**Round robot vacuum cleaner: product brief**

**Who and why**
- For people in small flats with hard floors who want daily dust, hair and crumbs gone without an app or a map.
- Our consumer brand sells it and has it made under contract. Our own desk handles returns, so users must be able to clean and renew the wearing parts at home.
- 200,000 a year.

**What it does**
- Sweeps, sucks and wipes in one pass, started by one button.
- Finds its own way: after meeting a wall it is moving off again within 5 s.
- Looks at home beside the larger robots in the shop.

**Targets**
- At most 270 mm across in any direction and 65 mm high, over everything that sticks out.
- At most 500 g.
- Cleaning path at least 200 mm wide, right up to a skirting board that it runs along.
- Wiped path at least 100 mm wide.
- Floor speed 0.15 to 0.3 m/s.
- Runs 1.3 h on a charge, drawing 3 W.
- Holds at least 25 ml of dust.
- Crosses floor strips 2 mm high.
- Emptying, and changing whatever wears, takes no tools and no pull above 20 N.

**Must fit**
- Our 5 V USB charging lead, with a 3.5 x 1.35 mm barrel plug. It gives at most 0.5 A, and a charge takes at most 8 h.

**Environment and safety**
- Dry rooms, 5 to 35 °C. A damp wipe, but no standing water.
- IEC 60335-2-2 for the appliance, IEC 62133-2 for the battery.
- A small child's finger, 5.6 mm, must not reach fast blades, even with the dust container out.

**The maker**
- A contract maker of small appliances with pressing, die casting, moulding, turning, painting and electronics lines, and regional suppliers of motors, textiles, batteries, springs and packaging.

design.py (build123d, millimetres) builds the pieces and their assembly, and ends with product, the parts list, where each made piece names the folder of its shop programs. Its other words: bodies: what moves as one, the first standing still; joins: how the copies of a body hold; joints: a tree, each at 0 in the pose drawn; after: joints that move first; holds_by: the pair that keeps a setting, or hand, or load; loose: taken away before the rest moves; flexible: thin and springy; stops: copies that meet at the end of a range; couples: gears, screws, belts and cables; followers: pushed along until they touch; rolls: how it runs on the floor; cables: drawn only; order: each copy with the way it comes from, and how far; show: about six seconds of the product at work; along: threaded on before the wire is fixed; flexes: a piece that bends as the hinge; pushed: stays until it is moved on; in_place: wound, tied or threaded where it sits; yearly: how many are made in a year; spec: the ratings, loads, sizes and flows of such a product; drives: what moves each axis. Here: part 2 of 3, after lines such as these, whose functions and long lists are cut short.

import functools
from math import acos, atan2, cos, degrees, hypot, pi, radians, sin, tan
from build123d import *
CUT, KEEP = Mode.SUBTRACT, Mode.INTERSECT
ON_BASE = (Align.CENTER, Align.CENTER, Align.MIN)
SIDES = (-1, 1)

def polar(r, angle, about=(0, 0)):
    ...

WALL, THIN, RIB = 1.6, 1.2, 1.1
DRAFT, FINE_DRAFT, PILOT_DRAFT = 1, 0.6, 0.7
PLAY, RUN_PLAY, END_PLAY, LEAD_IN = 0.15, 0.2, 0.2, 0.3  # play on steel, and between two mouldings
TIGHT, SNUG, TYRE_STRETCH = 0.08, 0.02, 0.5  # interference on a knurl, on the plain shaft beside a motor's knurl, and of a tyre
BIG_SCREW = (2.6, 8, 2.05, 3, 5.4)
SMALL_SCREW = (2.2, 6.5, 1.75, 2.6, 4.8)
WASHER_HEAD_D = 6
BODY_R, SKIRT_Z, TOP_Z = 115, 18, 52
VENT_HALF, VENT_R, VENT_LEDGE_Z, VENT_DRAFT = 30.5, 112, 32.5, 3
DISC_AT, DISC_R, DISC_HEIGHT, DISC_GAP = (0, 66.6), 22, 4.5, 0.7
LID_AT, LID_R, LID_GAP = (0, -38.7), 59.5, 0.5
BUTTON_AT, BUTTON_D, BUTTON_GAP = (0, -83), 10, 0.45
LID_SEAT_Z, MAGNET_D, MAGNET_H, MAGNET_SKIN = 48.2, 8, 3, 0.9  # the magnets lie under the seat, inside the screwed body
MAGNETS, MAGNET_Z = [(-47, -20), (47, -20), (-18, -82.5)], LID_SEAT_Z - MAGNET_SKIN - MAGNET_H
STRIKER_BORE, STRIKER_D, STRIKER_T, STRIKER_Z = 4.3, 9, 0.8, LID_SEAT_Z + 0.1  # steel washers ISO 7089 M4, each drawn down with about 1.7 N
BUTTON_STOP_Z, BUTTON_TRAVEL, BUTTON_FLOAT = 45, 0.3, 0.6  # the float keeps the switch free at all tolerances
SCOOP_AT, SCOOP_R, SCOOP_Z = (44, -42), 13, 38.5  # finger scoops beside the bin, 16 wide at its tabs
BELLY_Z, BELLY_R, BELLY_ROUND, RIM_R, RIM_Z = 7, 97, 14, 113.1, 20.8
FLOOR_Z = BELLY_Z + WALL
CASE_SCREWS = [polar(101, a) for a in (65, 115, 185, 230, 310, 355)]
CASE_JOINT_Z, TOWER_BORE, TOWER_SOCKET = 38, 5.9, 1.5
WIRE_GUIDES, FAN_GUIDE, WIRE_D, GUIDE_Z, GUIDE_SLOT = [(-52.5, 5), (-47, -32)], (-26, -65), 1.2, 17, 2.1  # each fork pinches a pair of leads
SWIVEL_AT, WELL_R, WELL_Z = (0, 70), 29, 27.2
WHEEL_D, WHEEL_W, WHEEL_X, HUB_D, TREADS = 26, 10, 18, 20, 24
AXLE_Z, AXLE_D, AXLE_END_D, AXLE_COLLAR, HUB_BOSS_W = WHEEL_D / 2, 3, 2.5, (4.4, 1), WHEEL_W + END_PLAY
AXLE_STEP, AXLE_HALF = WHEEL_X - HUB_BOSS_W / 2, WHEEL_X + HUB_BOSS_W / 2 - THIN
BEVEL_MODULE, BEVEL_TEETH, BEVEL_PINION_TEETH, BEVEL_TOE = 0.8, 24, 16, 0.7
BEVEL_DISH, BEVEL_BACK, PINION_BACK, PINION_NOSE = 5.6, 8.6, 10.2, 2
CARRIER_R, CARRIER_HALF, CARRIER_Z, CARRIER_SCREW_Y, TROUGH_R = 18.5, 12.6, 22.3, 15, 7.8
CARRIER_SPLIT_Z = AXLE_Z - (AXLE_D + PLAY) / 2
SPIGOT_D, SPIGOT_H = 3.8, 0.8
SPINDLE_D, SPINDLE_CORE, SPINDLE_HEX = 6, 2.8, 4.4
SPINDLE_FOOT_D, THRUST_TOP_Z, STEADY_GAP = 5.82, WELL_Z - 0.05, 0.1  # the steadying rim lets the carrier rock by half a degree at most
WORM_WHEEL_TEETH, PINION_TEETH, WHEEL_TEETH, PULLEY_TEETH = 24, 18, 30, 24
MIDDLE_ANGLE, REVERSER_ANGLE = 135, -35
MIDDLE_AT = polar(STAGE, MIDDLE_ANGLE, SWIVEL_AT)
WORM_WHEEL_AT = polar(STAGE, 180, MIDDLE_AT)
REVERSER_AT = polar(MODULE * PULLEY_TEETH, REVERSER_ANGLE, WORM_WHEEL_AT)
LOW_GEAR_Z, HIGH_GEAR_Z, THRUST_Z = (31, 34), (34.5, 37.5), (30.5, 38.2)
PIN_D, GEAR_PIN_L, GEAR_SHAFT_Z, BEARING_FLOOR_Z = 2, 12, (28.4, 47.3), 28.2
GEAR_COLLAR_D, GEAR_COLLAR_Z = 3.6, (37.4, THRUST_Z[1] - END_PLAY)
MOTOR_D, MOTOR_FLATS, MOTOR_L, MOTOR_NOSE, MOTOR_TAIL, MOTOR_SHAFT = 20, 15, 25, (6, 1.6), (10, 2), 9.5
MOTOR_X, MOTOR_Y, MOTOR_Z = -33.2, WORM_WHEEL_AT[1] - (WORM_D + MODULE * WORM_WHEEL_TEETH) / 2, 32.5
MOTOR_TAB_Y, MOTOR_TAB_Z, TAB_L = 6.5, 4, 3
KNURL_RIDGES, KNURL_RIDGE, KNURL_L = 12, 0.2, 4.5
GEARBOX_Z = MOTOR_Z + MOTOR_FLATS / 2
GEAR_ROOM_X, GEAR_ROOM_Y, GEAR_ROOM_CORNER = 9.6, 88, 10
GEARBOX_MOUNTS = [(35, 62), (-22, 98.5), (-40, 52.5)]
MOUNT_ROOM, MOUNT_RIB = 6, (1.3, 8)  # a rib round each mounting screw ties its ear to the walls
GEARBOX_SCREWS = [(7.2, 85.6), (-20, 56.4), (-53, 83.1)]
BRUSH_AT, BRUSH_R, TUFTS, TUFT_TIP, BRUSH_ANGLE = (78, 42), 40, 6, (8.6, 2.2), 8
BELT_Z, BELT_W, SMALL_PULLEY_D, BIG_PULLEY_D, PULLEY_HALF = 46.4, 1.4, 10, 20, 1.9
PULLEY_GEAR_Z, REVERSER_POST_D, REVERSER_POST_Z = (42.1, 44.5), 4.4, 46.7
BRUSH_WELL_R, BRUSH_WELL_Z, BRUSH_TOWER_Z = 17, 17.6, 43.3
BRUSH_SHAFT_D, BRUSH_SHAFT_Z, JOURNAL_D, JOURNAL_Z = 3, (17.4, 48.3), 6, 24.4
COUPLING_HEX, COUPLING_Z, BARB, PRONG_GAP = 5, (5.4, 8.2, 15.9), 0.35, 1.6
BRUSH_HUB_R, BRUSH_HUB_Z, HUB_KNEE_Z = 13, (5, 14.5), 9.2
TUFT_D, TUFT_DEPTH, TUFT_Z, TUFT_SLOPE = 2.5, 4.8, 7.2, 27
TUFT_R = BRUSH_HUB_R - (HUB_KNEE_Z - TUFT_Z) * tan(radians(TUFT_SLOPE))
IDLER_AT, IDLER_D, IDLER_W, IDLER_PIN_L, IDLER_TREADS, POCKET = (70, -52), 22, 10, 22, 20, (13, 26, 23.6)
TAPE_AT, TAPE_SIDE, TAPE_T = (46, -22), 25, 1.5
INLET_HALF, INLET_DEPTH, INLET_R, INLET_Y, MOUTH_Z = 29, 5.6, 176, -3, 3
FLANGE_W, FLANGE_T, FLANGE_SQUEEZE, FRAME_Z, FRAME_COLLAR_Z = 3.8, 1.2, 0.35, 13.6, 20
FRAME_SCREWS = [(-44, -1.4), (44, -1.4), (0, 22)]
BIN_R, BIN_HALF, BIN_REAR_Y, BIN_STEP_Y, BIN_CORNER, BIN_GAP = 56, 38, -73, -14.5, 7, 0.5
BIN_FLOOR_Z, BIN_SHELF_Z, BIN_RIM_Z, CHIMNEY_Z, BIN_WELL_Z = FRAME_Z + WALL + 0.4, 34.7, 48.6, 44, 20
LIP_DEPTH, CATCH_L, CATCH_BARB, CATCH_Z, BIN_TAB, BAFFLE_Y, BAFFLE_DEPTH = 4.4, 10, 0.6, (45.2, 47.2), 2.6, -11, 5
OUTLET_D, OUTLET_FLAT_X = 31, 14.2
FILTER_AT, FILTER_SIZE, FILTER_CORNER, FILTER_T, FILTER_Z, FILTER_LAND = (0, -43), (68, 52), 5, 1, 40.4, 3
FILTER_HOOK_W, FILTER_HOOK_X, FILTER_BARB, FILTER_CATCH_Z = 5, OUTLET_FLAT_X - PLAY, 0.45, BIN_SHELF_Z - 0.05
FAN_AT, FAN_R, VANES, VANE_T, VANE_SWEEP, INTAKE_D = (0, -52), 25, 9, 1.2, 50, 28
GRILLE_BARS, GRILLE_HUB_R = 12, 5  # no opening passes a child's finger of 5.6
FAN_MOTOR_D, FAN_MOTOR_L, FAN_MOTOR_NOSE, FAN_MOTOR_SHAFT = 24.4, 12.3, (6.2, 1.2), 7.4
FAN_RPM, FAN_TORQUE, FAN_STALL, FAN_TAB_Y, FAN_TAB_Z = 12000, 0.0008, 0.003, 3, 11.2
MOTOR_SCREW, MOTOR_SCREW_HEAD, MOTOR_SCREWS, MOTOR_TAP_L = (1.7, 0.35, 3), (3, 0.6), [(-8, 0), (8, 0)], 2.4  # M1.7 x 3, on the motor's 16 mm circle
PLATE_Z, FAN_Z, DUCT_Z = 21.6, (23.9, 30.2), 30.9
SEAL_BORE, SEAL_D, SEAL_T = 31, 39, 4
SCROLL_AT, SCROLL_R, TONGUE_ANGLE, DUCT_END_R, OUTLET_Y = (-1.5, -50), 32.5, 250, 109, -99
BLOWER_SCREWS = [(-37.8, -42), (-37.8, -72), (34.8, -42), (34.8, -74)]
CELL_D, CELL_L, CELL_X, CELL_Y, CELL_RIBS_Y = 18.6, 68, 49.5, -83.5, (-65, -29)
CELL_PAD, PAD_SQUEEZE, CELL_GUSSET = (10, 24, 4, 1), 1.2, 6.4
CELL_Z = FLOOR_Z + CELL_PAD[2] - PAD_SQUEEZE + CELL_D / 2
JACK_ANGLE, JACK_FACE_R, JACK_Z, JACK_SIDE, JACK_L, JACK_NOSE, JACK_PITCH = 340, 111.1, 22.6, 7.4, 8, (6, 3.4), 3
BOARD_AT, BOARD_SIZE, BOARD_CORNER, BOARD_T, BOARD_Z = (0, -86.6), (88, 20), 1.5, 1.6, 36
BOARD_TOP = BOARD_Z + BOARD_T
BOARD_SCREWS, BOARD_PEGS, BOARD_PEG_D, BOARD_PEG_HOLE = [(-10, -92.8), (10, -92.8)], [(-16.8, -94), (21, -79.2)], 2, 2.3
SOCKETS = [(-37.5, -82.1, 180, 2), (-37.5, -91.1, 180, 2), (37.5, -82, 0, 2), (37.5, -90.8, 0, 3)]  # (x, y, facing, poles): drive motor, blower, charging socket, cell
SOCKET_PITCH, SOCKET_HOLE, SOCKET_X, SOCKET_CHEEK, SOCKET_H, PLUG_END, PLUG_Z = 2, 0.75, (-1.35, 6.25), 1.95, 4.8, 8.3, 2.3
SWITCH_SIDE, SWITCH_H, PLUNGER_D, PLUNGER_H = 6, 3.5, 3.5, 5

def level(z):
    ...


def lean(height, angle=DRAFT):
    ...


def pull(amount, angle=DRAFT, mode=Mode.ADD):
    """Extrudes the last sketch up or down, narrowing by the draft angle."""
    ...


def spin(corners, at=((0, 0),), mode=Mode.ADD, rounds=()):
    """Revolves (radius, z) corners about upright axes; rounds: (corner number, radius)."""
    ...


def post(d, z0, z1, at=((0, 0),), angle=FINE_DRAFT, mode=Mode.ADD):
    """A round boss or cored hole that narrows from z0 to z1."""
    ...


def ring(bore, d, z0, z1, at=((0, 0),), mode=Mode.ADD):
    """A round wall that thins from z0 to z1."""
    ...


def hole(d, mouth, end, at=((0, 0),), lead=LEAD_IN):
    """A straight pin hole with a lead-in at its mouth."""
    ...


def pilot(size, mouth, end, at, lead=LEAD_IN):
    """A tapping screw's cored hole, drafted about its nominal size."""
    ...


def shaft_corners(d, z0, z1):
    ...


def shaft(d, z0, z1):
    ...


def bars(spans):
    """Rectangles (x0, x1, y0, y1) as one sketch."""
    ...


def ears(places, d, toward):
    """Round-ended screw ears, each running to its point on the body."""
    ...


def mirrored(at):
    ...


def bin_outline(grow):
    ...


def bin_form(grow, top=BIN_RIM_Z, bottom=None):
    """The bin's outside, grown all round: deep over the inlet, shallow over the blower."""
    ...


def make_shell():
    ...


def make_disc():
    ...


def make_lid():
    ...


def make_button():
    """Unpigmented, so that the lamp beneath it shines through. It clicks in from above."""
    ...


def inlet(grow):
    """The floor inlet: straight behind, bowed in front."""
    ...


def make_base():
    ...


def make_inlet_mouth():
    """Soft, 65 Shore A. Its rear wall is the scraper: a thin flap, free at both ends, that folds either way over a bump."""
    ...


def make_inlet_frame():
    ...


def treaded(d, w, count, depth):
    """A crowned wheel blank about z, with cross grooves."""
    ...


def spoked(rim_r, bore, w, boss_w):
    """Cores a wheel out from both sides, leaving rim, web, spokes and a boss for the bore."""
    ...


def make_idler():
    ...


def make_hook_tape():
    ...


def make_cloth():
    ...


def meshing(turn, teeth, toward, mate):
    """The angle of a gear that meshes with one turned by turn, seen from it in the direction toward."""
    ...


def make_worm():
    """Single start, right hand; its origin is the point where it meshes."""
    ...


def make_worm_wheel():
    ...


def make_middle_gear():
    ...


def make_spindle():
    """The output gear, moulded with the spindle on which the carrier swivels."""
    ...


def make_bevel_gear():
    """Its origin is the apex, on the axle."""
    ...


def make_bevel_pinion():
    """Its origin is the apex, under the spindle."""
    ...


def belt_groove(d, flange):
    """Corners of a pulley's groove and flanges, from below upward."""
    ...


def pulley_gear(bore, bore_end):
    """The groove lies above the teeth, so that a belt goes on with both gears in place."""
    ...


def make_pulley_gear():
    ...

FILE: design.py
def make_reversing_gear():
    with BuildPart() as gear:
        pulley_gear(REVERSER_POST_D + RUN_PLAY + 0.05, REVERSER_POST_Z)
        post(WASHER_HEAD_D + 0.6, BELT_Z + PULLEY_HALF, REVERSER_POST_Z - END_PLAY, mode=CUT)
    return gear.part


def gear_shaft_corners():
    """The worm wheel is pressed on from below, up to the collar; the pulley gear from above, to the floor of its bore."""
    plain, (low, high) = shaft_corners(PIN_D, *GEAR_SHAFT_Z), GEAR_COLLAR_Z
    return [*plain[:3], (PIN_D / 2, low), (GEAR_COLLAR_D / 2, low), (GEAR_COLLAR_D / 2, high), (PIN_D / 2, high), *plain[3:]]


def make_gear_shaft():
    with BuildPart() as part:
        spin(gear_shaft_corners())
    return part.part


# ---- Gearbox

MOTOR_SIDE = MOTOR_D / 2 + 0.1
MOTOR_BACK = MOTOR_X - MOTOR_L - 0.1
BULKHEAD_X = MOTOR_X + WALL


def gear_room(grow):
    x0, x1, y0, y1, corner = BULKHEAD_X - grow, GEAR_ROOM_X + grow, MOTOR_Y - MOTOR_SIDE - grow, GEAR_ROOM_Y + grow, GEAR_ROOM_CORNER + 0.6 * grow
    with BuildSketch() as plan:
        Polygon((x0, y0), (x1, y0), (x1, y1 - corner), (x1 - corner, y1), (x0, y1), align=None)
        fillet(plan.vertices(), 2 + grow)
    return plan.sketch


def motor_room(grow, front):
    return bars([(MOTOR_BACK - grow, front, MOTOR_Y - MOTOR_SIDE - grow, MOTOR_Y + MOTOR_SIDE + grow)])


def gearbox_outline(grow):
    with BuildSketch() as plan:
        add(gear_room(grow))
        add(motor_room(grow, BULKHEAD_X + 4))
        with Locations(*GEARBOX_SCREWS):
            Circle(SMALL_SCREW[4] / 2 + grow - WALL + 0.1)
    return plan.sketch


def saddle(d, x0, x1):
    """A slot, open upward, for a boss of the motor."""
    r, top = d / 2 + 0.05, GEARBOX_Z + 1 - MOTOR_Z
    with BuildPart() as slot:
        with BuildSketch(Plane.YZ.offset(x0)):
            with Locations((MOTOR_Y, MOTOR_Z)):
                Circle(r)
                Polygon((-r, 0), (r, 0), (r + lean(top, 2), top), (-r - lean(top, 2), top), align=None)
        extrude(amount=x1 - x0)
    add(slot.part, mode=CUT)


def make_gearbox():
    floor, bed, ear_w = WELL_Z + WALL, MOTOR_Z - MOTOR_FLATS / 2, MOUNT_ROOM + 2 * MOUNT_RIB[0]
    roots = [SWIVEL_AT, SWIVEL_AT, (GEARBOX_MOUNTS[2][0], MOTOR_Y)]
    with BuildPart() as box:
        # Floor: it roofs the drive well and centres in it
        with BuildSketch(level(WELL_Z)):
            with Locations(SWIVEL_AT):
                Circle(WELL_R + WALL)
            add(gearbox_outline(WALL + 0.2))
            add(ears(GEARBOX_MOUNTS, ear_w + 0.4, roots))
        extrude(amount=WALL)
        with BuildSketch(level(floor)):
            add(ears(GEARBOX_MOUNTS, ear_w, roots))
            add(ears(GEARBOX_MOUNTS, MOUNT_ROOM, roots), mode=CUT)
        pull(MOUNT_RIB[1])
        ring(2 * WELL_R - 0.35 - 2 * THIN, 2 * WELL_R - 0.35, WELL_Z, WELL_Z - 1.4, [SWIVEL_AT])
        with BuildSketch(level(floor)):
            add(gearbox_outline(WALL))
        pull(GEARBOX_Z - floor, FINE_DRAFT)
        with BuildSketch(level(WELL_Z)):
            add(motor_room(WALL, BULKHEAD_X))
        pull(bed - WALL - WELL_Z)
        with BuildSketch(level(GEARBOX_Z)):
            add(gear_room(0.12))
        pull(floor - GEARBOX_Z, FINE_DRAFT, CUT)
        with BuildSketch(level(GEARBOX_Z)):
            add(motor_room(0.16, MOTOR_X + 0.16))
        pull(bed - GEARBOX_Z, FINE_DRAFT, CUT)
        saddle(MOTOR_NOSE[0], MOTOR_X - 1, BULKHEAD_X + 1)
        saddle(MOTOR_TAIL[0], MOTOR_BACK - WALL - 1, MOTOR_BACK + 1)
        with BuildSketch(level(GEARBOX_Z)):
            add(bars([(MOTOR_BACK - WALL - 1, MOTOR_BACK + 1, MOTOR_Y - MOTOR_SIDE + 1.2, MOTOR_Y + MOTOR_SIDE - 1.2)]))
        pull(MOTOR_Z + 1 - GEARBOX_Z, mode=CUT)
        # Bearings
        post(SPINDLE_D + 2 * WALL, floor, THRUST_Z[0], [SWIVEL_AT])
        post(PIN_D + 2 * THIN, floor, THRUST_Z[0], [MIDDLE_AT, WORM_WHEEL_AT])
        hole(SPINDLE_D + RUN_PLAY, THRUST_Z[0], WELL_Z, [SWIVEL_AT])
        hole(PIN_D + PLAY, THRUST_Z[0], BEARING_FLOOR_Z, [WORM_WHEEL_AT])
        hole(PIN_D + 0.1, THRUST_Z[0], BEARING_FLOOR_Z, [MIDDLE_AT])
        pilot(SMALL_SCREW, GEARBOX_Z, floor + 2, GEARBOX_SCREWS)
        hole(BIG_SCREW[3], WELL_Z, floor, GEARBOX_MOUNTS, 0)
    return box.part


def make_gearbox_lid():
    top = GEARBOX_Z + WALL
    with BuildPart() as lid:
        with BuildSketch(level(GEARBOX_Z)):
            add(gearbox_outline(WALL))
        extrude(amount=WALL)
        # A lip sets the lid's bearings over the box's
        with BuildSketch(level(GEARBOX_Z)):
            add(gear_room(0))
            add(gear_room(-RIB), mode=CUT)
        pull(-1.5, 2)
        post(SPINDLE_D + RUN_PLAY + 2 * THIN, GEARBOX_Z, THRUST_Z[1], [SWIVEL_AT])
        post(PIN_D + 2 * THIN, GEARBOX_Z, THRUST_Z[1], [MIDDLE_AT, WORM_WHEEL_AT])
        post(3.8, GEARBOX_Z, THRUST_Z[1] + 0.4, [REVERSER_AT])
        post(REVERSER_POST_D + 0.05, top, REVERSER_POST_Z, [REVERSER_AT])
        hole(SPINDLE_D + RUN_PLAY, THRUST_Z[1], top, [SWIVEL_AT])
        hole(PIN_D + PLAY, THRUST_Z[1], top, [WORM_WHEEL_AT])
        hole(PIN_D + 0.1, THRUST_Z[1], top - 1, [MIDDLE_AT])
        pilot(SMALL_SCREW, REVERSER_POST_Z, REVERSER_POST_Z - SMALL_SCREW[1] - 0.6, [REVERSER_AT])
        hole(SMALL_SCREW[3], GEARBOX_Z, top, GEARBOX_SCREWS, 0)
    return lid.part


def make_drive_motor():
    with BuildPart() as motor:
        with BuildSketch():
            Circle(MOTOR_D / 2)
            Rectangle(MOTOR_D + 1, MOTOR_FLATS, mode=KEEP)
        extrude(amount=-MOTOR_L)
        post(MOTOR_NOSE[0], 0, MOTOR_NOSE[1], angle=0)
        post(MOTOR_TAIL[0], -MOTOR_L, -MOTOR_L - MOTOR_TAIL[1], angle=0)
        with Locations(*[(s * MOTOR_TAB_Y, MOTOR_TAB_Z, -MOTOR_L - TAB_L) for s in SIDES]):
            Box(0.4, 2, TAB_L, align=ON_BASE)
        hole(PIN_D + 0.05, MOTOR_NOSE[1], -MOTOR_L, lead=0)
    return motor.part


def motor_shaft(z0, z1):
    """A motor's shaft, with the straight knurl at its end."""
    with BuildPart() as rotor:
        shaft(PIN_D, z0, z1)
        with BuildSketch(level(z1 - 2 * LEAD_IN)):
            with PolarLocations((PIN_D - SNUG + TIGHT) / 2 - KNURL_RIDGE, KNURL_RIDGES):
                RegularPolygon(KNURL_RIDGE, 3)
        extrude(amount=-KNURL_L)
    return rotor.part


def make_drive_rotor():
    return motor_shaft(0.1 - MOTOR_L, MOTOR_SHAFT)


# ---- Carrier and drive wheels

def carrier_outline(grow):
    with BuildSketch() as plan:
        Circle(CARRIER_R + grow)
        Rectangle(2 * (CARRIER_HALF + grow), 4 * CARRIER_R, mode=KEEP)
        fillet([v for v in plan.vertices() if abs(v.Y) > 1], 3 + grow)
    return plan.sketch


CARRIER_SCREWS = [(0, s * CARRIER_SCREW_Y) for s in SIDES]


def make_carrier():
    with BuildPart() as carrier:
        with BuildSketch(level(CARRIER_Z + WALL)):
            add(carrier_outline(0))
        pull(CARRIER_SPLIT_Z - CARRIER_Z - WALL, FINE_DRAFT)
        with BuildSketch(level(CARRIER_SPLIT_Z)):
            add(carrier_outline(0.1 - WALL))
        pull(CARRIER_Z - CARRIER_SPLIT_Z, 0.8, CUT)
        # The boss carries the robot's nose; the rim runs just under the gearbox's floor and takes the wheels' tipping moment
        post(SPINDLE_D + 2 * WALL, CARRIER_Z + WALL, THRUST_TOP_Z)
        with BuildSketch(level(CARRIER_Z + WALL)):
            add(carrier_outline(-0.2))
            add(carrier_outline(-0.2 - THIN), mode=CUT)
        pull(THRUST_TOP_Z - STEADY_GAP - CARRIER_Z - WALL)
        with BuildSketch(level(CARRIER_Z + WALL)):
            Rectangle(2 * CARRIER_HALF - WALL, THIN)
            Rectangle(THIN, 2 * CARRIER_R - WALL)
        pull(WELL_Z - CARRIER_Z - WALL - 0.7)
        post(SMALL_SCREW[4] + 0.4, CARRIER_Z, CARRIER_SPLIT_Z, CARRIER_SCREWS)
        post(SPIGOT_D, CARRIER_SPLIT_Z, CARRIER_SPLIT_Z - SPIGOT_H, CARRIER_SCREWS, 3)
        # Open saddles for the axle
        with BuildSketch(Plane.YZ):
            with Locations((0, AXLE_Z - AXLE_D)):
                SlotCenterToCenter(2 * AXLE_D - 0.1, AXLE_D + PLAY, rotation=90)
        extrude(amount=CARRIER_HALF + 1, both=True, mode=CUT)
        # The bore follows the spindle's draft
        r = (SPINDLE_FOOT_D + PLAY) / 2
        spin([(0, CARRIER_Z), (r, CARRIER_Z), (r + lean(THRUST_TOP_Z - CARRIER_Z, FINE_DRAFT), THRUST_TOP_Z - LEAD_IN), (r + 0.35, THRUST_TOP_Z), (0, THRUST_TOP_Z)], mode=CUT)
        pilot(SMALL_SCREW, CARRIER_SPLIT_Z - SPIGOT_H, CARRIER_Z - 2, CARRIER_SCREWS, 0)
    return carrier.part


def trough(grow):
    """The bulge under the pinion."""
    with BuildPart() as bulge:
        with BuildSketch(level(CARRIER_SPLIT_Z)):
            Rectangle(2 * (CARRIER_HALF - WALL + 0.2 + grow * 0.75), 2 * CARRIER_R)
        pull(-2 * TROUGH_R)
        with Locations((0, 0, AXLE_Z)):
            Cylinder(TROUGH_R + grow, 4 * CARRIER_HALF, rotation=(0, 90, 0), mode=KEEP)
    return bulge.part


def make_carrier_cover():
    under = CARRIER_SPLIT_Z - WALL
    with BuildPart() as cover:
        with BuildSketch(level(CARRIER_SPLIT_Z)):
            add(carrier_outline(-0.1))
        extrude(amount=-WALL)
        add(trough(WALL - 0.1))
        add(trough(0), mode=CUT)
        post(6, under, under - SPIGOT_H + 0.2, CARRIER_SCREWS, 3)
        hole(SPIGOT_D + RUN_PLAY, CARRIER_SPLIT_Z, CARRIER_SPLIT_Z - SPIGOT_H, CARRIER_SCREWS)
        hole(SMALL_SCREW[3], under - SPIGOT_H, CARRIER_SPLIT_Z, CARRIER_SCREWS, 0)
    return cover.part


def axle_corners():
    """The pinion passes the thinner end and stops on the collar; each hub stops on the floor of its bore."""
    r, end_r, collar_r = AXLE_D / 2, AXLE_END_D / 2, AXLE_COLLAR[0] / 2
    end = [(r, AXLE_STEP - 0.2), (end_r, AXLE_STEP + 0.2), (end_r, AXLE_HALF - LEAD_IN), (end_r - LEAD_IN, AXLE_HALF), (0, AXLE_HALF)]
    collar = [(r, PINION_NOSE - AXLE_COLLAR[1]), (collar_r, PINION_NOSE - AXLE_COLLAR[1]), (collar_r, PINION_NOSE), (r, PINION_NOSE)]
    return [*[(at, -z) for at, z in reversed(end)], *collar, *end]


def make_axle():
    with BuildPart() as axle:
        spin(axle_corners())
    return axle.part


def rim_corners(less=0):
    """The hub's rim, with the bead that keeps the tyre on."""
    r, w = HUB_D / 2 - less, WHEEL_W / 2
    return [(0, -w), (r - 0.1, -w), (r, -1.3), (r + 0.6, -0.8), (r + 0.6, 0.8), (r, 1.3), (r - 0.1, w), (0, w)]


def make_fixed_hub():
    with BuildPart() as hub:
        spin(rim_corners())
        spoked(HUB_D / 2 - 1.4, AXLE_END_D, WHEEL_W, HUB_BOSS_W)
        hole(AXLE_END_D - TIGHT, -HUB_BOSS_W / 2, AXLE_HALF - WHEEL_X)
    return hub.part


def make_tyre():
    with BuildPart() as tyre:
        add(treaded(WHEEL_D, WHEEL_W, TREADS, 0.9))
        spin(rim_corners(TYRE_STRETCH / 2), mode=CUT)
    return tyre.part


# ---- Brushes and their drive

def make_brush_pulley():
    flange, top = BIG_PULLEY_D / 2 + 1, BELT_Z + PULLEY_HALF
    with BuildPart() as pulley:
        spin([(0, BELT_Z - PULLEY_HALF), *belt_groove(BIG_PULLEY_D, flange), (flange, top), (0, top)])
        with BuildSketch(level(top)):
            Circle(BIG_PULLEY_D / 2 - 2.2)
            with PolarLocations(0, 2, angular_range=180):
                Rectangle(BIG_PULLEY_D, RIB, mode=CUT)
            Circle(2.8, mode=CUT)
        pull(-2.4, mode=CUT)
        post(BRUSH_SHAFT_D + 2.8, BELT_Z, BRUSH_TOWER_Z + END_PLAY)
        post(BRUSH_SHAFT_D + 2.4, top, BRUSH_SHAFT_Z[1] + RIB)
        hole(BRUSH_SHAFT_D - TIGHT, BRUSH_TOWER_Z + END_PLAY, BRUSH_SHAFT_Z[1])
    return pulley.part


def make_brush_shaft():
    with BuildPart() as part:
        shaft(BRUSH_SHAFT_D, *BRUSH_SHAFT_Z)
    return part.part


def make_brush_coupling():
    """The lower journal, and a split hexagon whose two barbs keep the brush on; their ramps run out into the flats, so it pulls off with about 15 N."""
    tip, neck, shoulder = COUPLING_Z
    flat, collar = COUPLING_HEX / 2, BRUSH_WELL_Z - 2 * END_PLAY
    with BuildPart() as coupling:
        for z, apothem in ((tip, flat - 0.2), (neck - 1.3, flat + BARB), (neck - 1, flat + BARB), (neck - END_PLAY, flat), (shoulder, flat)):
            with BuildSketch(level(z)):
                RegularPolygon(apothem, 6, major_radius=False)
        loft(ruled=True)
        with BuildSketch(level(tip)):
            Rectangle(2 * COUPLING_HEX, COUPLING_HEX)
        extrude(amount=shoulder - tip, mode=KEEP)
        r = JOURNAL_D / 2
        spin([(0, shoulder), (r + 1.5, shoulder), (r + 1.5, collar), (r, collar), (r, JOURNAL_Z - LEAD_IN), (r - LEAD_IN, JOURNAL_Z), (0, JOURNAL_Z)])
        with BuildSketch(level(tip)):
            Polygon(*[(u * (PRONG_GAP / 2 + lean(4) * abs(v)), 4 * v) for u, v in ((-1, -1), (1, -1), (1, 0), (1, 1), (-1, 1), (-1, 0))], align=None)
        extrude(amount=shoulder - 0.8 - tip, mode=CUT)
        hole(BRUSH_SHAFT_D - TIGHT, JOURNAL_Z, BRUSH_SHAFT_Z[0])
    return coupling.part


def tuft_places():
    """Where each tuft leaves the hub; z points along the bristles."""
    return [Rot(0, 0, 360 * k / TUFTS) * Pos(TUFT_R, 0, TUFT_Z) * Rot(0, 90 + TUFT_SLOPE, 0) for k in range(TUFTS)]


def brush_hub_moulding():
    """Its lower edge is bevelled square to the tufts, and rides over floor strips."""
    (bottom, top), (_, neck, shoulder) = BRUSH_HUB_Z, COUPLING_Z
    foot_r = BRUSH_HUB_R - (HUB_KNEE_Z - bottom) * tan(radians(TUFT_SLOPE))
    outside = [(foot_r, bottom), (BRUSH_HUB_R, HUB_KNEE_Z), (BRUSH_HUB_R - 0.1, top)]
    with BuildPart() as hub:
        with BuildSketch(level(bottom + 1)):
            with PolarLocations(BRUSH_HUB_R - 4, TUFTS):
                Rectangle(7, TUFT_D + 1.6)
        pull(TUFT_Z + 4.3 - bottom - 1)
        spin([(0, bottom), *outside, (0, top)], mode=KEEP)
        spin([(4.6, bottom), *outside, (BRUSH_HUB_R - WALL + 0.15, top), (BRUSH_HUB_R - WALL, HUB_KNEE_Z + 0.4), (foot_r - 1, bottom + WALL),
              (6, bottom + WALL), (5.9, neck + WALL), (4.3, neck + WALL), (4.2, shoulder - 0.1), (0, shoulder - 0.1), (0, neck), (4.5, neck)])
        with BuildSketch(level(shoulder - 0.1)):
            RegularPolygon(COUPLING_HEX / 2 + 0.13, 6, major_radius=False)
        pull(neck - shoulder + 0.1, FINE_DRAFT, CUT)
    return hub.part


def make_brush_hub():
    with BuildPart() as hub:
        add(brush_hub_moulding())
        with Locations(*tuft_places()):
            Cylinder(TUFT_D / 2, 2 * TUFT_DEPTH, mode=CUT)
    return hub.part


def make_tuft():
    """It leaves the hub sloping down, and the floor bends it up."""
    slope = radians(TUFT_SLOPE)
    reach, drop = BRUSH_R - TUFT_R, TUFT_Z - TUFT_TIP[1] / 2 * cos(slope) - 0.05
    length, bent = reach * cos(slope) + drop * sin(slope), reach * sin(slope) - drop * cos(slope)
    with BuildPart() as tuft:
        with BuildSketch(level(1)):
            Circle(TUFT_D / 2)
        for along, aside in ((0.5, 0.31), (1, 1)):
            with BuildSketch(level(along * length)):
                with Locations((-aside * bent, 0)):
                    Ellipse(*[(TUFT_D + along * (tip - TUFT_D)) / 2 for tip in reversed(TUFT_TIP)])
        loft()
        # The bristles part into locks
        with BuildSketch(Plane.YZ):
            for k in range(-2, 4):
                y = (k - 0.5) * TUFT_TIP[0] / 7.5
                Polygon((0.55 * y, 0.4 * length), (1.025 * y + 0.12, length + 1), (1.025 * y - 0.12, length + 1), align=None)
        extrude(amount=bent + TUFT_D, both=True, mode=CUT)
        post(TUFT_D + 0.1, 1, 0.3 - TUFT_DEPTH, angle=0)
    return tuft.part


def belt(span):
    """A square belt round the small pulley, at the origin, and the big one, along x."""
    with BuildPart() as loop:
        with BuildSketch(level(BELT_Z - BELT_W / 2)):
            for grow, mode in ((BELT_W / 2, Mode.ADD), (-BELT_W / 2, CUT)):
                small, big = SMALL_PULLEY_D / 2 + grow, BIG_PULLEY_D / 2 + grow
                a = degrees(acos((small - big) / span))
                with BuildLine():
                    ThreePointArc(polar(small, a), (-small, 0), polar(small, -a))
                    Line(polar(small, -a), polar(big, -a, (span, 0)))
                    ThreePointArc(polar(big, -a, (span, 0)), (span + big, 0), polar(big, a, (span, 0)))
                    Line(polar(big, a, (span, 0)), polar(small, a))
                make_face(mode=mode)
        extrude(amount=BELT_W)
    return loop.part


LEFT_RUN, RIGHT_RUN = (Vector(b) - Vector(a) for a, b in zip((WORM_WHEEL_AT, REVERSER_AT), mirrored(BRUSH_AT)))


def make_left_belt():
    return belt(LEFT_RUN.length)


def make_right_belt():
    return belt(RIGHT_RUN.length)


# ---- Blower

def duct_outline(grow):
    """The scroll and its duct to the rear."""
    r, (x, y) = SCROLL_R + grow, SCROLL_AT
    with BuildSketch() as plan:
        with Locations((x, y - BODY_R / 2)):
            SlotCenterToCenter(BODY_R, 2 * r, rotation=90)
        Circle(DUCT_END_R + grow, mode=KEEP)
        fillet([v for v in plan.vertices() if v.Y < y - r and abs(v.X) > 1], 3.5 + grow)
    return plan.sketch


def blower_flange(grow):
    with BuildSketch() as plan:
        add(duct_outline(grow))
        add(ears(BLOWER_SCREWS, 6.4, [(x - 6 * x / abs(x), y) for x, y in BLOWER_SCREWS]))
    return plan.sketch


def make_blower_plate():
    top = PLATE_Z + THIN
    with BuildPart() as plate:
        with BuildSketch(level(PLATE_Z)):
            add(blower_flange(0.1))
        extrude(amount=THIN)
        # A low lip centres the cover, and a collar takes the motor
        with BuildSketch(level(top)):
            add(duct_outline(-WALL - PLAY))
            add(duct_outline(-WALL - PLAY - RIB), mode=CUT)
            add(bars([(0, SCROLL_R, FAN_AT[1] - SCROLL_R, SCROLL_AT[1] + 2)]), mode=CUT)
        pull(0.8, 3)
        post(FAN_MOTOR_D + 2 * 1.4, PLATE_Z, PLATE_Z - 3, [FAN_AT])
        # Two cups set it on its posts
        cup = BIG_SCREW[4] + RUN_PLAY
        post(cup + 2 * RIB, PLATE_Z, top, BLOWER_SCREWS[:2], DRAFT)
        post(cup + 2 * RIB, PLATE_Z, PLATE_Z - 1.4, BLOWER_SCREWS[:2], DRAFT)
        hole(cup, PLATE_Z - 1.4, PLATE_Z, BLOWER_SCREWS[:2])
        hole(FAN_MOTOR_D + RUN_PLAY, PLATE_Z - 3, PLATE_Z, [FAN_AT])
        hole(MOTOR_SCREW[0] + 0.3, PLATE_Z, top, [(FAN_AT[0] + x, FAN_AT[1] + y) for x, y in MOTOR_SCREWS], 0)
        hole(FAN_MOTOR_NOSE[0] + 0.2, PLATE_Z, top, [FAN_AT], 0)
        hole(BIG_SCREW[3], PLATE_Z, top, BLOWER_SCREWS, 0)
    return plate.part


def make_blower_cover():
    foot, top = PLATE_Z + THIN, DUCT_Z + WALL
    with BuildPart() as cover:
        with BuildSketch(level(foot)):
            add(duct_outline(0))
        pull(top - foot)
        with BuildSketch(level(foot)):
            add(blower_flange(0.1))
        extrude(amount=THIN)
        with BuildSketch(level(foot)):
            add(duct_outline(-WALL))
        pull(DUCT_Z - foot, mode=CUT)
        # The scroll's wall runs on inside the duct to the tongue
        with BuildSketch(level(DUCT_Z)):
            with BuildLine():
                r = SCROLL_R - WALL / 2
                arc = ThreePointArc(polar(r - 1.5, TONGUE_ANGLE, SCROLL_AT), polar(r - 0.8, 290, SCROLL_AT), polar(r + 3, 328, SCROLL_AT), mode=Mode.PRIVATE)
            SlotArc(arc, 1.4)
        pull(foot - DUCT_Z, FINE_DRAFT)
        # Intake: a grille of swept bars, and a low ring that centres the seal
        ring(SEAL_BORE - 2, SEAL_BORE - 0.1, top, top + 0.6, [FAN_AT])
        with BuildSketch(level(DUCT_Z)):
            with Locations(FAN_AT):
                Circle(INTAKE_D / 2)
                Circle(GRILLE_HUB_R, mode=CUT)
                with PolarLocations(0, GRILLE_BARS):
                    SlotArc(Edge.make_three_point_arc(polar(GRILLE_HUB_R - 0.6, 0), polar(9.5, 17), polar(INTAKE_D / 2 + 0.6, 42)), RIB, mode=CUT)
        extrude(amount=WALL, mode=CUT)
        # Outlet toward the slots
        with BuildSketch(level(DUCT_Z)):
            add(duct_outline(-WALL - 0.3))
            add(bars([(-VENT_HALF + 2, VENT_HALF - 2, -BODY_R, OUTLET_Y)]), mode=KEEP)
        extrude(amount=WALL, mode=CUT)
        # Bosses and pegs for the board, and a rest under its switch
        post(BOARD_PEG_D + 1.2, top, BOARD_Z, BOARD_PEGS, DRAFT)
        spin(shaft_corners(BOARD_PEG_D, BOARD_Z - LEAD_IN, BOARD_TOP + LEAD_IN), BOARD_PEGS)
        post(SMALL_SCREW[4], top, BOARD_Z, BOARD_SCREWS)
        post(SMALL_SCREW[4] - 0.6, DUCT_Z, DUCT_Z - 1.4, BOARD_SCREWS, 3)
        post(2.4, top, BOARD_Z, [BUTTON_AT], DRAFT)
        pilot(SMALL_SCREW, BOARD_Z, DUCT_Z - 0.4, BOARD_SCREWS)
        hole(BIG_SCREW[3], foot, foot + THIN, BLOWER_SCREWS, 0)
    return cover.part


def make_intake_seal():
    with BuildPart() as seal:
        with BuildSketch():
            Circle(SEAL_D / 2)
            Circle(SEAL_BORE / 2, mode=CUT)
        extrude(amount=SEAL_T)
    return seal.part


def make_impeller():
    """Open, with backward-curved vanes; it turns anticlockwise seen from above."""
    bottom, top = FAN_Z
    with BuildPart() as impeller:
        spin([(0, bottom), (FAN_R, bottom), (FAN_R, bottom + THIN), (4.5, bottom + THIN), (2.5, bottom + 2.4), (2.3, top - 0.2), (0, top - 0.2)])
        with BuildSketch(level(bottom + THIN)):
            with PolarLocations(0, VANES):
                SlotArc(Edge.make_three_point_arc(polar(10, 0), polar(17, -0.6 * VANE_SWEEP), polar(FAN_R - 0.7, -VANE_SWEEP)), VANE_T)
        pull(top - bottom - THIN, 1.2)
        hole(PIN_D - SNUG, bottom, PLATE_Z + FAN_MOTOR_SHAFT)
    return impeller.part


def make_fan_motor():
    with BuildPart() as motor:
        r = FAN_MOTOR_D / 2
        spin([(0, -FAN_MOTOR_L), (r, -FAN_MOTOR_L), (r, -0.5), (r - 0.5, 0), (FAN_MOTOR_NOSE[0] / 2, 0), (FAN_MOTOR_NOSE[0] / 2, FAN_MOTOR_NOSE[1]), (0, FAN_MOTOR_NOSE[1])])
        with Locations(*[(-r - 0.5, s * FAN_TAB_Y, FAN_TAB_Z - PLATE_Z) for s in SIDES]):
            Box(TAB_L + 1, 1.6, 0.4)
        hole(PIN_D + 0.05, FAN_MOTOR_NOSE[1], 1 - FAN_MOTOR_L, lead=0)
        hole(MOTOR_SCREW[0], 0, -MOTOR_TAP_L, MOTOR_SCREWS, 0)
    return motor.part


def make_fan_rotor():
    return motor_shaft(1.1 - FAN_MOTOR_L, FAN_MOTOR_SHAFT)


# ---- Bin and filter

def filter_outline(grow):
    with BuildSketch() as plan:
        with Locations(FILTER_AT):
            RectangleRounded(FILTER_SIZE[0] + 2 * grow, FILTER_SIZE[1] + 2 * grow, FILTER_CORNER + grow)
    return plan.sketch


def make_bin():
    step_z, shelf = FRAME_COLLAR_Z + 0.6, BIN_SHELF_Z + THIN
    with BuildPart() as tub:
        add(bin_form(0))
        add(bin_form(-THIN), mode=CUT)
        # The chimney laps the inlet's collar closely, and ends just under the cover, so that the dirt cannot fall back
        for grow, z0, z1, mode in ((2 * THIN + RUN_PLAY, BIN_FLOOR_Z, step_z + THIN, Mode.ADD), (THIN + 0.2, step_z, CHIMNEY_Z, Mode.ADD),
                                   (THIN + RUN_PLAY, BIN_FLOOR_Z, step_z, CUT), (0.2, step_z, CHIMNEY_Z, CUT)):
            with BuildSketch(level(z0)):
                add(inlet(grow))
            pull(z1 - z0, FINE_DRAFT, mode)
        # Windows for the cover's catches
        with Locations((0, SCOOP_AT[1], sum(CATCH_Z) / 2)):
            Box(2 * BIN_R, CATCH_L + 1, CATCH_Z[1] - CATCH_Z[0], mode=CUT)
        # A lip for the filter's frame, and the outlet, with a flat for each of the frame's hooks
        with BuildSketch(level(shelf)):
            add(filter_outline(-THIN - RUN_PLAY))
            add(filter_outline(-THIN - RUN_PLAY - RIB), mode=CUT)
        pull(1.6, 3)
        with BuildSketch(level(BIN_SHELF_Z)):
            with Locations(FAN_AT):
                Circle(OUTLET_D / 2)
                Rectangle(2 * OUTLET_FLAT_X, 2 * OUTLET_D, mode=KEEP)
        extrude(amount=THIN, mode=CUT)
    return tub.part


def make_bin_cover():
    with BuildPart() as cover:
        with BuildSketch(level(BIN_RIM_Z)):
            add(bin_outline(0.3))
            with Locations(*mirrored((BIN_HALF, SCOOP_AT[1]))):
                RectangleRounded(2 * BIN_TAB, 12, 2)
        extrude(amount=THIN)
        with BuildSketch(level(BIN_RIM_Z)):
            add(bin_outline(-THIN - PLAY))
            add(bin_outline(-THIN - PLAY - THIN), mode=CUT)
        pull(-LIP_DEPTH)
        # Catches; the bin's walls give, and the 60 degree ramp lets go when a tab is peeled up with about 15 N
        wall, (low, high) = BIN_HALF - THIN, CATCH_Z
        with BuildSketch(Plane.XZ.offset(-SCOOP_AT[1])):
            Polygon((wall - 0.4, low), (wall + CATCH_BARB, high - 0.75), (wall + CATCH_BARB, high - 0.4), (wall - 0.4, high + 0.2), align=None)
            mirror(about=Plane.YZ)
        extrude(amount=CATCH_L / 2, both=True)
        # A baffle turns the dirt down into the deep part, and the lid bears on two ribs
        with BuildSketch(level(BIN_RIM_Z)):
            with Locations((0, BAFFLE_Y)):
                Rectangle(2 * (INLET_HALF + 2), RIB)
        pull(-BAFFLE_DEPTH)
        with BuildSketch(level(BIN_RIM_Z + THIN)):
            with Locations(*mirrored((BIN_HALF - 4, FAN_AT[1]))):
                Rectangle(THIN, 20)
        pull(TOP_Z - WALL - END_PLAY - BIN_RIM_Z - THIN, 5)
    return cover.part

def make_filter():
    """Open nonwoven, about 180 Pa at 1 m/s."""
    with BuildPart() as felt:
        with BuildSketch():
            RectangleRounded(FILTER_SIZE[0] - 1, FILTER_SIZE[1] - 1, FILTER_CORNER)
        extrude(amount=FILTER_T)
    return felt.part


def make_filter_frame():
    """It roofs the bin's shelf; two hooks click under the outlet, and let go when it is pushed out from below."""
    foot, under, face = BIN_SHELF_Z + THIN, FILTER_Z - THIN, FILTER_HOOK_X
    tip, nose = OUTLET_FLAT_X + FILTER_BARB, FILTER_CATCH_Z - 1.5
    with BuildPart() as frame:
        with BuildSketch(level(foot)):
            add(filter_outline(0))
        pull(FILTER_Z - foot)
        with BuildSketch(level(foot)):
            add(filter_outline(-THIN))
        pull(under - foot, mode=CUT)
        with BuildSketch(level(under)):
            add(filter_outline(-FILTER_LAND))
            add(bars([(s * (face - THIN), s * face, -BODY_R, 0) for s in SIDES]), mode=CUT)
            add(bars([(-BIN_HALF, BIN_HALF, FILTER_AT[1] - THIN / 2, FILTER_AT[1] + THIN / 2)]), mode=CUT)
        extrude(amount=THIN, mode=CUT)
        with BuildSketch(Plane.XZ.offset(-FAN_AT[1])):
            Polygon((face - THIN, under), (face - THIN + 0.2, nose), (face - 0.2, nose), (tip, FILTER_CATCH_Z - 0.3), (tip, FILTER_CATCH_Z), (face, FILTER_CATCH_Z), (face, under), align=None)
            mirror(about=Plane.YZ)
        extrude(amount=FILTER_HOOK_W / 2, both=True)
    return frame.part


# ---- Electrics

def make_cell():
    with BuildPart() as cell:
        spin([(0, 0), (CELL_D / 2, 0), (CELL_D / 2, CELL_L), (0, CELL_L)], rounds=[(1, 0.6), (2, 0.6)])
    return cell.part


def make_cell_pad():
    with BuildPart() as pad:
        with BuildSketch():
            RectangleRounded(CELL_PAD[0], CELL_PAD[1], CELL_PAD[3])
        extrude(amount=CELL_PAD[2])
    return pad.part


def pole_offsets(poles):
    return [(k - (poles - 1) / 2) * SOCKET_PITCH for k in range(poles)]


def socket_width(poles):
    return (poles - 1) * SOCKET_PITCH + 2 * SOCKET_CHEEK


def make_board():
    leads = [(x, y + offset, SOCKET_HOLE) for x, y, _, poles in SOCKETS for offset in pole_offsets(poles)]
    with BuildPart() as board:
        with BuildSketch():
            RectangleRounded(*BOARD_SIZE, BOARD_CORNER)
            for x, y, d in leads + [(*at, SMALL_SCREW[3]) for at in BOARD_SCREWS] + [(*at, BOARD_PEG_HOLE) for at in BOARD_PEGS]:
                with Locations((x - BOARD_AT[0], y - BOARD_AT[1])):
                    Circle(d / 2, mode=CUT)
        extrude(amount=BOARD_T)
    return board.part


def plug_body(poles, grow, mode):
    with Locations((0.25, 0, PLUG_Z)):
        Box(SOCKET_X[1], socket_width(poles) - 1.2 + grow, 3.4 + grow, align=(Align.MIN, Align.CENTER, Align.CENTER), mode=mode)
        Box(SOCKET_X[1], 1.6, SOCKET_H - PLUG_Z, align=(Align.MIN, Align.CENTER, Align.MIN), mode=mode)


def make_lead_socket(poles):
    """JST PH, side entry; the slot in its roof keys the plug."""
    with BuildPart() as socket:
        extrude(bars([(*SOCKET_X, -socket_width(poles) / 2, socket_width(poles) / 2)]), SOCKET_H)
        plug_body(poles, 0, CUT)
        post(SOCKET_HOLE - 0.15, 0, -BOARD_T - 1.5, [(0, y) for y in pole_offsets(poles)], 0)
    return socket.part


def make_lead_plug(poles):
    with BuildPart() as plug:
        plug_body(poles, 0.06, Mode.ADD)
        with Locations((SOCKET_X[1] + 0.1, 0, PLUG_Z)):
            Box(PLUG_END - SOCKET_X[1] - 0.1, socket_width(poles) - 0.1, 4, align=(Align.MIN, Align.CENTER, Align.CENTER))
    return plug.part


def make_charging_socket():
    """Its origin is the middle of the face behind its nose."""
    nose_d, mouth = JACK_NOSE
    with BuildPart() as jack:
        Box(JACK_SIDE, JACK_SIDE, JACK_L, align=(Align.CENTER, Align.CENTER, Align.MAX))
        post(nose_d, 0, mouth, angle=0)
        spin([(0, mouth - 1), (0.65, mouth - 1.4), (0.65, mouth - 9), (1.9, mouth - 9), (1.9, mouth), (0, mouth)], mode=CUT)
        with Locations(*[(s * JACK_PITCH / 2, 0, -JACK_L - TAB_L) for s in SIDES]):
            Box(0.4, 2, TAB_L, align=ON_BASE)
    return jack.part


def make_switch():
    with BuildPart() as switch:
        Box(SWITCH_SIDE, SWITCH_SIDE, SWITCH_H, align=ON_BASE)
        with GridLocations(SWITCH_SIDE + 1, 4.5, 2, 2):
            Box(2, 0.7, 0.3, align=ON_BASE)
        hole(PLUNGER_D + 0.1, SWITCH_H, 1.5 - BUTTON_TRAVEL, lead=0)
    return switch.part


def make_switch_plunger():
    with BuildPart() as plunger:
        post(PLUNGER_D, 1.5, PLUNGER_H, angle=0)
    return plunger.part


# ---- Standard parts

def make_screw(size, head_d=None):
    """A pan-head tapping screw with a cross recess; with head_d, a washer head."""
    d, length = size[:2]
    r, high = 0.95 * d, 0.83 * d
    washer = [(head_d / 2, 0), (head_d / 2, 0.5), (r, 0.5)] if head_d else [(r, 0)]
    with BuildPart() as screw:
        spin([(0, -length), (0.1 * d, -length), (d / 2, 0.8 * d - length), (d / 2, 0), *washer, (r, 0.58 * high), (0.67 * r, high), (0, high)])
        with BuildSketch(level(high)):
            Rectangle(d, 0.22 * d)
            Rectangle(0.22 * d, d)
        extrude(amount=-0.55 * high, mode=CUT)
    return screw.part


def make_motor_screw():
    (d, _, length), (head_d, high) = MOTOR_SCREW, MOTOR_SCREW_HEAD
    with BuildPart() as screw:
        spin([(0, -length), (d / 2 - 0.2, -length), (d / 2, 0.2 - length), (d / 2, 0), (head_d / 2, 0), (head_d / 2, high), (0, high)], rounds=[(5, 0.3)])
        with BuildSketch(level(high)):
            Rectangle(d, 0.22 * d)
            Rectangle(0.22 * d, d)
        extrude(amount=0.1 - high, mode=CUT)
    return screw.part


def make_pin(length):
    with BuildPart() as pin:
        shaft(PIN_D, 0, length)
    return pin.part


def make_magnet():
    with BuildPart() as magnet:
        shaft(MAGNET_D, 0, MAGNET_H)
    return magnet.part


def make_striker():
    with BuildPart() as washer:
        spin([(STRIKER_BORE / 2, 0), (STRIKER_D / 2, 0), (STRIKER_D / 2, STRIKER_T), (STRIKER_BORE / 2, STRIKER_T)])
    return washer.part


MIDDLE_TURN = meshing(0, PINION_TEETH, 0, WHEEL_TEETH)
SPINDLE_TURN = meshing(MIDDLE_TURN, PINION_TEETH, MIDDLE_ANGLE - 180, WHEEL_TEETH)
REVERSER_TURN = meshing(0, PULLEY_TEETH, REVERSER_ANGLE, PULLEY_TEETH)
PINION_TURN = 180 / BEVEL_PINION_TEETH - (SPINDLE_TURN - 180) * BEVEL_TEETH / BEVEL_PINION_TEETH
GEAR_RATIO = WORM_WHEEL_TEETH * (WHEEL_TEETH / PINION_TEETH) ** 2

if __name__ == "__main__":
    down = Rot(180, 0, 0)
    along_x = Plane.YZ.location
    on_axle = Plane((*SWIVEL_AT, AXLE_Z), x_dir=(0, 0, 1), z_dir=(-1, 0, 0)).location
    motor_place = Pos(MOTOR_X, MOTOR_Y, MOTOR_Z) * along_x
    idler_places = [Pos(*at, IDLER_D / 2) * along_x for at in mirrored(IDLER_AT)]
    brush_places = [Pos(*at) * Rot(0, 0, -s * BRUSH_ANGLE) for at, s in zip(mirrored(BRUSH_AT), SIDES)]
    socket_places = [Pos(x, y, BOARD_TOP) * Rot(0, 0, a) for x, y, a, _ in SOCKETS]
    wheel_places = [on_axle * turn * Pos(0, 0, WHEEL_X) for turn in (down, Rot())]
    big_screw, small_screw, washer_screw = make_screw(BIG_SCREW), make_screw(SMALL_SCREW), make_screw(SMALL_SCREW, WASHER_HEAD_D)
    idler, idler_pin, tyre, magnet, tape = make_idler(), make_pin(IDLER_PIN_L), make_tyre(), make_magnet(), make_hook_tape()
    pulley, brush_shaft, coupling, brush_hub, tuft = make_brush_pulley(), make_brush_shaft(), make_brush_coupling(), make_brush_hub(), make_tuft()
    lead_socket, lead_plug, motor_screw, wheel_hub, striker = make_lead_socket(2), make_lead_plug(2), make_motor_screw(), make_fixed_hub(), make_striker()
    assembly = Compound(children=[
        Pos() * make_base(),  # Base-1
        Pos() * make_shell(),  # Shell-1
        Pos(*DISC_AT) * make_disc(),  # Turret disc-1
        Pos(*LID_AT) * make_lid(),  # Lid-1
        Pos(*BUTTON_AT) * make_button(),  # Button-1
        *[Pos(*at, MAGNET_Z) * magnet for at in MAGNETS],  # Magnet
        *[Pos(*at, STRIKER_Z) * striker for at in MAGNETS],  # Striker washer
        *[Pos(*at, CASE_JOINT_Z - WALL) * down * big_screw for at in CASE_SCREWS],  # Large screw
        *[Pos(*at, WELL_Z + WALL) * big_screw for at in GEARBOX_MOUNTS],  # Large screw
        *[Pos(*at, PLATE_Z + 2 * THIN) * big_screw for at in BLOWER_SCREWS],  # Large screw
        *[Pos(*at, FRAME_Z + WALL) * small_screw for at in FRAME_SCREWS],  # Small screw
        *[Pos(*at, GEARBOX_Z + WALL) * small_screw for at in GEARBOX_SCREWS],  # Small screw
        *[Pos(*SWIVEL_AT) * Pos(*at, CARRIER_SPLIT_Z - WALL - SPIGOT_H + 0.2) * down * small_screw for at in CARRIER_SCREWS],  # Small screw
        *[Pos(*at, BOARD_TOP) * small_screw for at in BOARD_SCREWS],  # Small screw
        Pos(*SWIVEL_AT, AXLE_Z + BEVEL_DISH) * down * washer_screw,  # Washer-head screw-1
        Pos(*REVERSER_AT, REVERSER_POST_Z) * washer_screw,  # Washer-head screw-2
        Pos() * make_inlet_mouth(),  # Inlet mouth-1
        Pos() * make_inlet_frame(),  # Inlet frame-1
        *[place * idler for place in idler_places],  # Idler wheel
        *[place * Pos(0, 0, -IDLER_PIN_L / 2) * idler_pin for place in idler_places],  # Idler pin
        Pos() * make_gearbox(),  # Gearbox-1
        Pos() * make_gearbox_lid(),  # Gearbox lid-1
        motor_place * make_drive_motor(),  # Drive motor-1
        motor_place * make_drive_rotor(),  # Drive motor rotor-1
        Pos(WORM_WHEEL_AT[0], MOTOR_Y, MOTOR_Z) * along_x * make_worm(),  # Worm-1
        Pos(*WORM_WHEEL_AT) * make_worm_wheel(),  # Worm wheel-1
        Pos(*WORM_WHEEL_AT) * make_gear_shaft(),  # Gear shaft-1
        Pos(*WORM_WHEEL_AT) * make_pulley_gear(),  # Pulley gear-1
        Pos(*REVERSER_AT) * Rot(0, 0, REVERSER_TURN) * make_reversing_gear(),  # Reversing gear-1
        Pos(*MIDDLE_AT) * Rot(0, 0, MIDDLE_TURN) * make_middle_gear(),  # Middle gear-1
        Pos(*MIDDLE_AT, BEARING_FLOOR_Z) * make_pin(GEAR_PIN_L),  # Gear pin-1
        Pos(*SWIVEL_AT) * Rot(0, 0, SPINDLE_TURN) * make_spindle(),  # Spindle gear-1
        Pos(*SWIVEL_AT, AXLE_Z) * Rot(0, 0, SPINDLE_TURN) * make_bevel_gear(),  # Bevel gear-1
        Pos(*SWIVEL_AT) * make_carrier(),  # Carrier-1
        Pos(*SWIVEL_AT) * make_carrier_cover(),  # Carrier cover-1
        on_axle * make_axle(),  # Axle-1
        on_axle * Rot(0, 0, PINION_TURN) * make_bevel_pinion(),  # Bevel pinion-1
        *[place * wheel_hub for place in wheel_places],  # Fixed wheel hub
        *[place * tyre for place in wheel_places],  # Tyre
        *[place * pulley for place in brush_places],  # Brush pulley
        *[place * brush_shaft for place in brush_places],  # Brush shaft
        *[place * coupling for place in brush_places],  # Brush coupling
        *[place * brush_hub for place in brush_places],  # Brush hub
        *[place * at * tuft for place in brush_places for at in tuft_places()],  # Bristle tuft
        Pos(*WORM_WHEEL_AT) * Rot(0, 0, degrees(atan2(LEFT_RUN.Y, LEFT_RUN.X))) * make_left_belt(),  # Left belt-1
        Pos(*REVERSER_AT) * Rot(0, 0, degrees(atan2(RIGHT_RUN.Y, RIGHT_RUN.X))) * make_right_belt(),  # Right belt-1
        Pos() * make_blower_plate(),  # Blower plate-1
        Pos() * make_blower_cover(),  # Blower cover-1
        Pos(*FAN_AT, PLATE_Z) * make_fan_motor(),  # Blower motor-1
        Pos(*FAN_AT, PLATE_Z) * make_fan_rotor(),  # Blower motor rotor-1
        *[Pos(*FAN_AT) * Pos(*at, PLATE_Z + THIN) * motor_screw for at in MOTOR_SCREWS],  # Motor screw
        Pos(*FAN_AT) * make_impeller(),  # Impeller-1
        Pos(*FAN_AT, DUCT_Z + WALL) * make_intake_seal(),  # Intake seal-1
        Pos() * make_bin(),  # Dust bin-1
        Pos() * make_bin_cover(),  # Bin cover-1
        Pos(*FILTER_AT, FILTER_Z) * make_filter(),  # Filter-1
        Pos() * make_filter_frame(),  # Filter frame-1
        Pos(CELL_X, CELL_Y, CELL_Z) * Rot(-90, 0, 0) * make_cell(),  # Battery cell-1
        Pos(CELL_X, sum(CELL_RIBS_Y) / 2, FLOOR_Z) * make_cell_pad(),  # Cell pad-1
        Pos(*BOARD_AT, BOARD_Z) * make_board(),  # Board-1
        *[place * lead_socket for place in socket_places[:3]],  # Lead socket
        *[place * lead_plug for place in socket_places[:3]],  # Lead plug
        socket_places[3] * make_lead_socket(3),  # Cell socket-1
        socket_places[3] * make_lead_plug(3),  # Cell plug-1
        Rot(0, 0, JACK_ANGLE) * Pos(JACK_FACE_R, 0, JACK_Z) * along_x * make_charging_socket(),  # Charging socket-1
        Pos(*BUTTON_AT, BOARD_TOP) * make_switch(),  # Switch-1
        Pos(*BUTTON_AT, BOARD_TOP) * make_switch_plunger(),  # Switch plunger-1
        *[Pos(*at, BELLY_Z - TAPE_T) * tape for at in mirrored(TAPE_AT)],  # Hook tape
        *[Pos(*at, BELLY_Z - 2 * TAPE_T) * tape for at in mirrored(TAPE_AT)],  # Loop tape
        Pos() * make_cloth(),  # Mop cloth-1
    ])


def copies(name, first, last=None):
    return [f"{name}-{k}" for k in range(first, (last or first) + 1)]


def moulded(name, material, finish):
    return {name: {"folder": name.lower().replace(" ", "_"), "material": material, "finish": finish}}


def step(put, way=(0, 0, 1), travel=40):
    return {"put": [put] if isinstance(put, str) else put, "from": list(way), "travel": travel}


def first(*put):
    return {"put": list(put)}


def upright(name, body, at, z):
    return {"name": name, "type": "hinge", "on": "chassis", "moves": body, "at": [*at, z], "axis": [0, 0, 1]}


def crosswise(name, on, x, y, z):
    return {"name": name, "type": "hinge", "on": on, "moves": name, "at": [x, y, z], "axis": [-1, 0, 0]}


def wire(colour, start, leaving, between, end, arriving):
    return {"d": WIRE_D, "finish": f"{colour} plastic", "through": [["chassis", list(start), list(leaving)], *[["chassis", list(p), list(way)] for p, way in between], ["chassis", list(end), list(arriving)]]}


def plug_pole(socket, pole):
    """Where a lead leaves its plug; pole 0 is plus."""
    x, y, angle, poles = SOCKETS[socket]
    way = cos(radians(angle))
    return (x + way * PLUG_END, y + way * pole_offsets(poles)[pole], BOARD_TOP + PLUG_Z)


def jack_lug(side):
    return (*polar(side * JACK_PITCH / 2, JACK_ANGLE + 90, polar(JACK_FACE_R - JACK_L - TAB_L, JACK_ANGLE)), JACK_Z)


UP, DOWN, LEFT, RIGHT, BACK = (0, 0, 1), (0, 0, -1), (-1, 0, 0), (1, 0, 0), (0, -1, 0)
ACETAL, STEEL = "acetal (POM)", "cold-heading steel C10C"
WHITE, BLACK, NATURAL = "#f2f2f5 plastic", "#2b2b2d plastic", "#ece9df plastic"
DRIVE_MOTOR = "brushed DC motor size 130, 3.7 V 1.3 W, 7200 rpm, 1 mN m, with knurled shaft and suppression capacitor"
FAN_MOTOR = "brushed DC motor size 300, 3.7 V 1.7 W, 12000 rpm, 0.8 mN m, with knurled shaft and suppression capacitor"
SWITCH, TAPE = "tactile push switch 6 x 6 x 5, 2.5 N, with its own return spring", "self-adhesive hook and loop tape 25 x 25"

product = {
    "name": "Round robot vacuum cleaner",
    "yearly": 200000,
    "pieces": {
        **moulded("Shell", "ABS", WHITE),
        **moulded("Lid", "ABS", WHITE),
        **moulded("Button", "ABS", WHITE),  # translucent
        **moulded("Turret disc", "ABS", "#e9e9ec plastic"),
        **moulded("Base", "ABS", "#4a4a4a plastic"),
        **moulded("Inlet mouth", "TPE", "#b9bcc8 plastic"),
        **moulded("Inlet frame", "ABS", BLACK),
        **moulded("Idler wheel", ACETAL, BLACK),
        **moulded("Gearbox", "ABS", BLACK),
        **moulded("Gearbox lid", "ABS", BLACK),
        **moulded("Worm", ACETAL, NATURAL),
        **moulded("Worm wheel", "PA6", NATURAL),
        **moulded("Middle gear", ACETAL, NATURAL),
        **moulded("Spindle gear", "PA6", NATURAL),
        **moulded("Pulley gear", "PA6", NATURAL),
        **moulded("Reversing gear", ACETAL, NATURAL),
        **moulded("Bevel gear", "PA6", NATURAL),
        **moulded("Bevel pinion", ACETAL, NATURAL),
        **moulded("Carrier", "ABS", BLACK),
        **moulded("Carrier cover", "ABS", BLACK),
        **moulded("Fixed wheel hub", ACETAL, BLACK),
        **moulded("Tyre", "rubber NR", "black rubber"),
        **moulded("Brush pulley", ACETAL, BLACK),
        **moulded("Brush coupling", ACETAL, BLACK),
        **moulded("Brush hub", "PP", BLACK),
        **moulded("Blower plate", "ABS", BLACK),
        **moulded("Blower cover", "ABS", BLACK),
        **moulded("Impeller", "ABS", BLACK),
        **moulded("Dust bin", "PP", "#c9d3dc plastic"),
        **moulded("Bin cover", "PP", "clear"),
        **moulded("Filter frame", "ABS", "#8d949c plastic"),
        "Axle": {"folder": "axle", "material": STEEL, "finish": "nickel steel"},
        "Gear shaft": {"folder": "gear_shaft", "material": STEEL, "finish": "nickel steel"},
        "Brush shaft": {"folder": "brush_shaft", "material": STEEL, "finish": "nickel steel"},
        "Filter": {"folder": "filter", "material": "felt", "finish": "white felt"},
        "Mop cloth": {"folder": "mop_cloth", "material": "felt", "finish": "grey felt"},
        "Cell pad": {"folder": "cell_pad", "material": "foam", "finish": "black foam"},
        "Intake seal": {"folder": "intake_seal", "material": "foam", "finish": "black foam"},
        "Board": {"folder": "board", "material": "FR4", "finish": "#d8c88a plastic"},
        "Drive motor": {"bought": DRIVE_MOTOR, "material": "steel", "finish": "zinc steel", "grams": 16},
        "Drive motor rotor": {"bought": DRIVE_MOTOR, "material": "steel", "finish": "steel", "grams": 0.9},
        "Blower motor": {"bought": FAN_MOTOR, "material": "steel", "finish": "zinc steel", "grams": 19,
                         "threads": [{"male": False, "d": MOTOR_SCREW[0], "pitch": MOTOR_SCREW[1], "from": [*at, 0], "to": [*at, -MOTOR_TAP_L]} for at in MOTOR_SCREWS]},
        "Blower motor rotor": {"bought": FAN_MOTOR, "material": "steel", "finish": "steel", "grams": 0.5},
        "Battery cell": {"bought": "lithium-ion battery 18650, 3.7 V 1.2 Ah, with protection board, thermistor and lead", "finish": "#1673d1 plastic", "grams": 35},
        "Left belt": {"bought": "square silicone drive belt 1.4 x 1.4, 165 long", "material": "silicone", "finish": "white rubber", "grams": 0.4},
        "Right belt": {"bought": "square silicone drive belt 1.4 x 1.4, 210 long", "material": "silicone", "finish": "white rubber", "grams": 0.5},
        "Bristle tuft": {"bought": "nylon bristle tuft 2.5 x 32", "material": "PA6", "finish": "#241d1a plastic", "grams": 0.15, "flexible": True},
        "Lead socket": {"bought": "socket JST PH S2B-PH-K, 2 poles, 2 A", "material": "PA6", "finish": "white plastic", "grams": 0.2},
        "Lead plug": {"bought": "keyed plug JST PHR-2, 2 poles, 2 A", "material": "PA6", "finish": "white plastic", "grams": 0.1},
        "Cell socket": {"bought": "socket JST PH S3B-PH-K, 3 poles, 2 A", "material": "PA6", "finish": "white plastic", "grams": 0.25},
        "Cell plug": {"bought": "keyed plug JST PHR-3, 3 poles, 2 A", "material": "PA6", "finish": "white plastic", "grams": 0.15},
        "Charging socket": {"bought": "barrel socket 3.5 x 1.35 with solder lugs, 5 V 1 A", "finish": "black plastic", "grams": 0.8},
        "Switch": {"bought": SWITCH, "finish": "black plastic", "grams": 0.2},
        "Switch plunger": {"bought": SWITCH, "finish": "black plastic", "grams": 0.05},
        "Hook tape": {"bought": TAPE, "material": "fabric", "finish": "white fabric", "grams": 0.3},
        "Loop tape": {"bought": TAPE, "material": "fabric", "finish": "white fabric", "grams": 0.3},
        "Magnet": {"bought": "MAGNET 8x3"},
        "Striker washer": {"bought": "ISO7089 M4", "material": "steel", "finish": "zinc steel"},
        "Idler pin": {"bought": "ISO2338 2x22", "material": "stainless steel 303"},
        "Gear pin": {"bought": "ISO2338 2x12"},
        "Large screw": {"bought": "TAPPING 2.6x8"},
        "Small screw": {"bought": "TAPPING 2.2x6.5"},
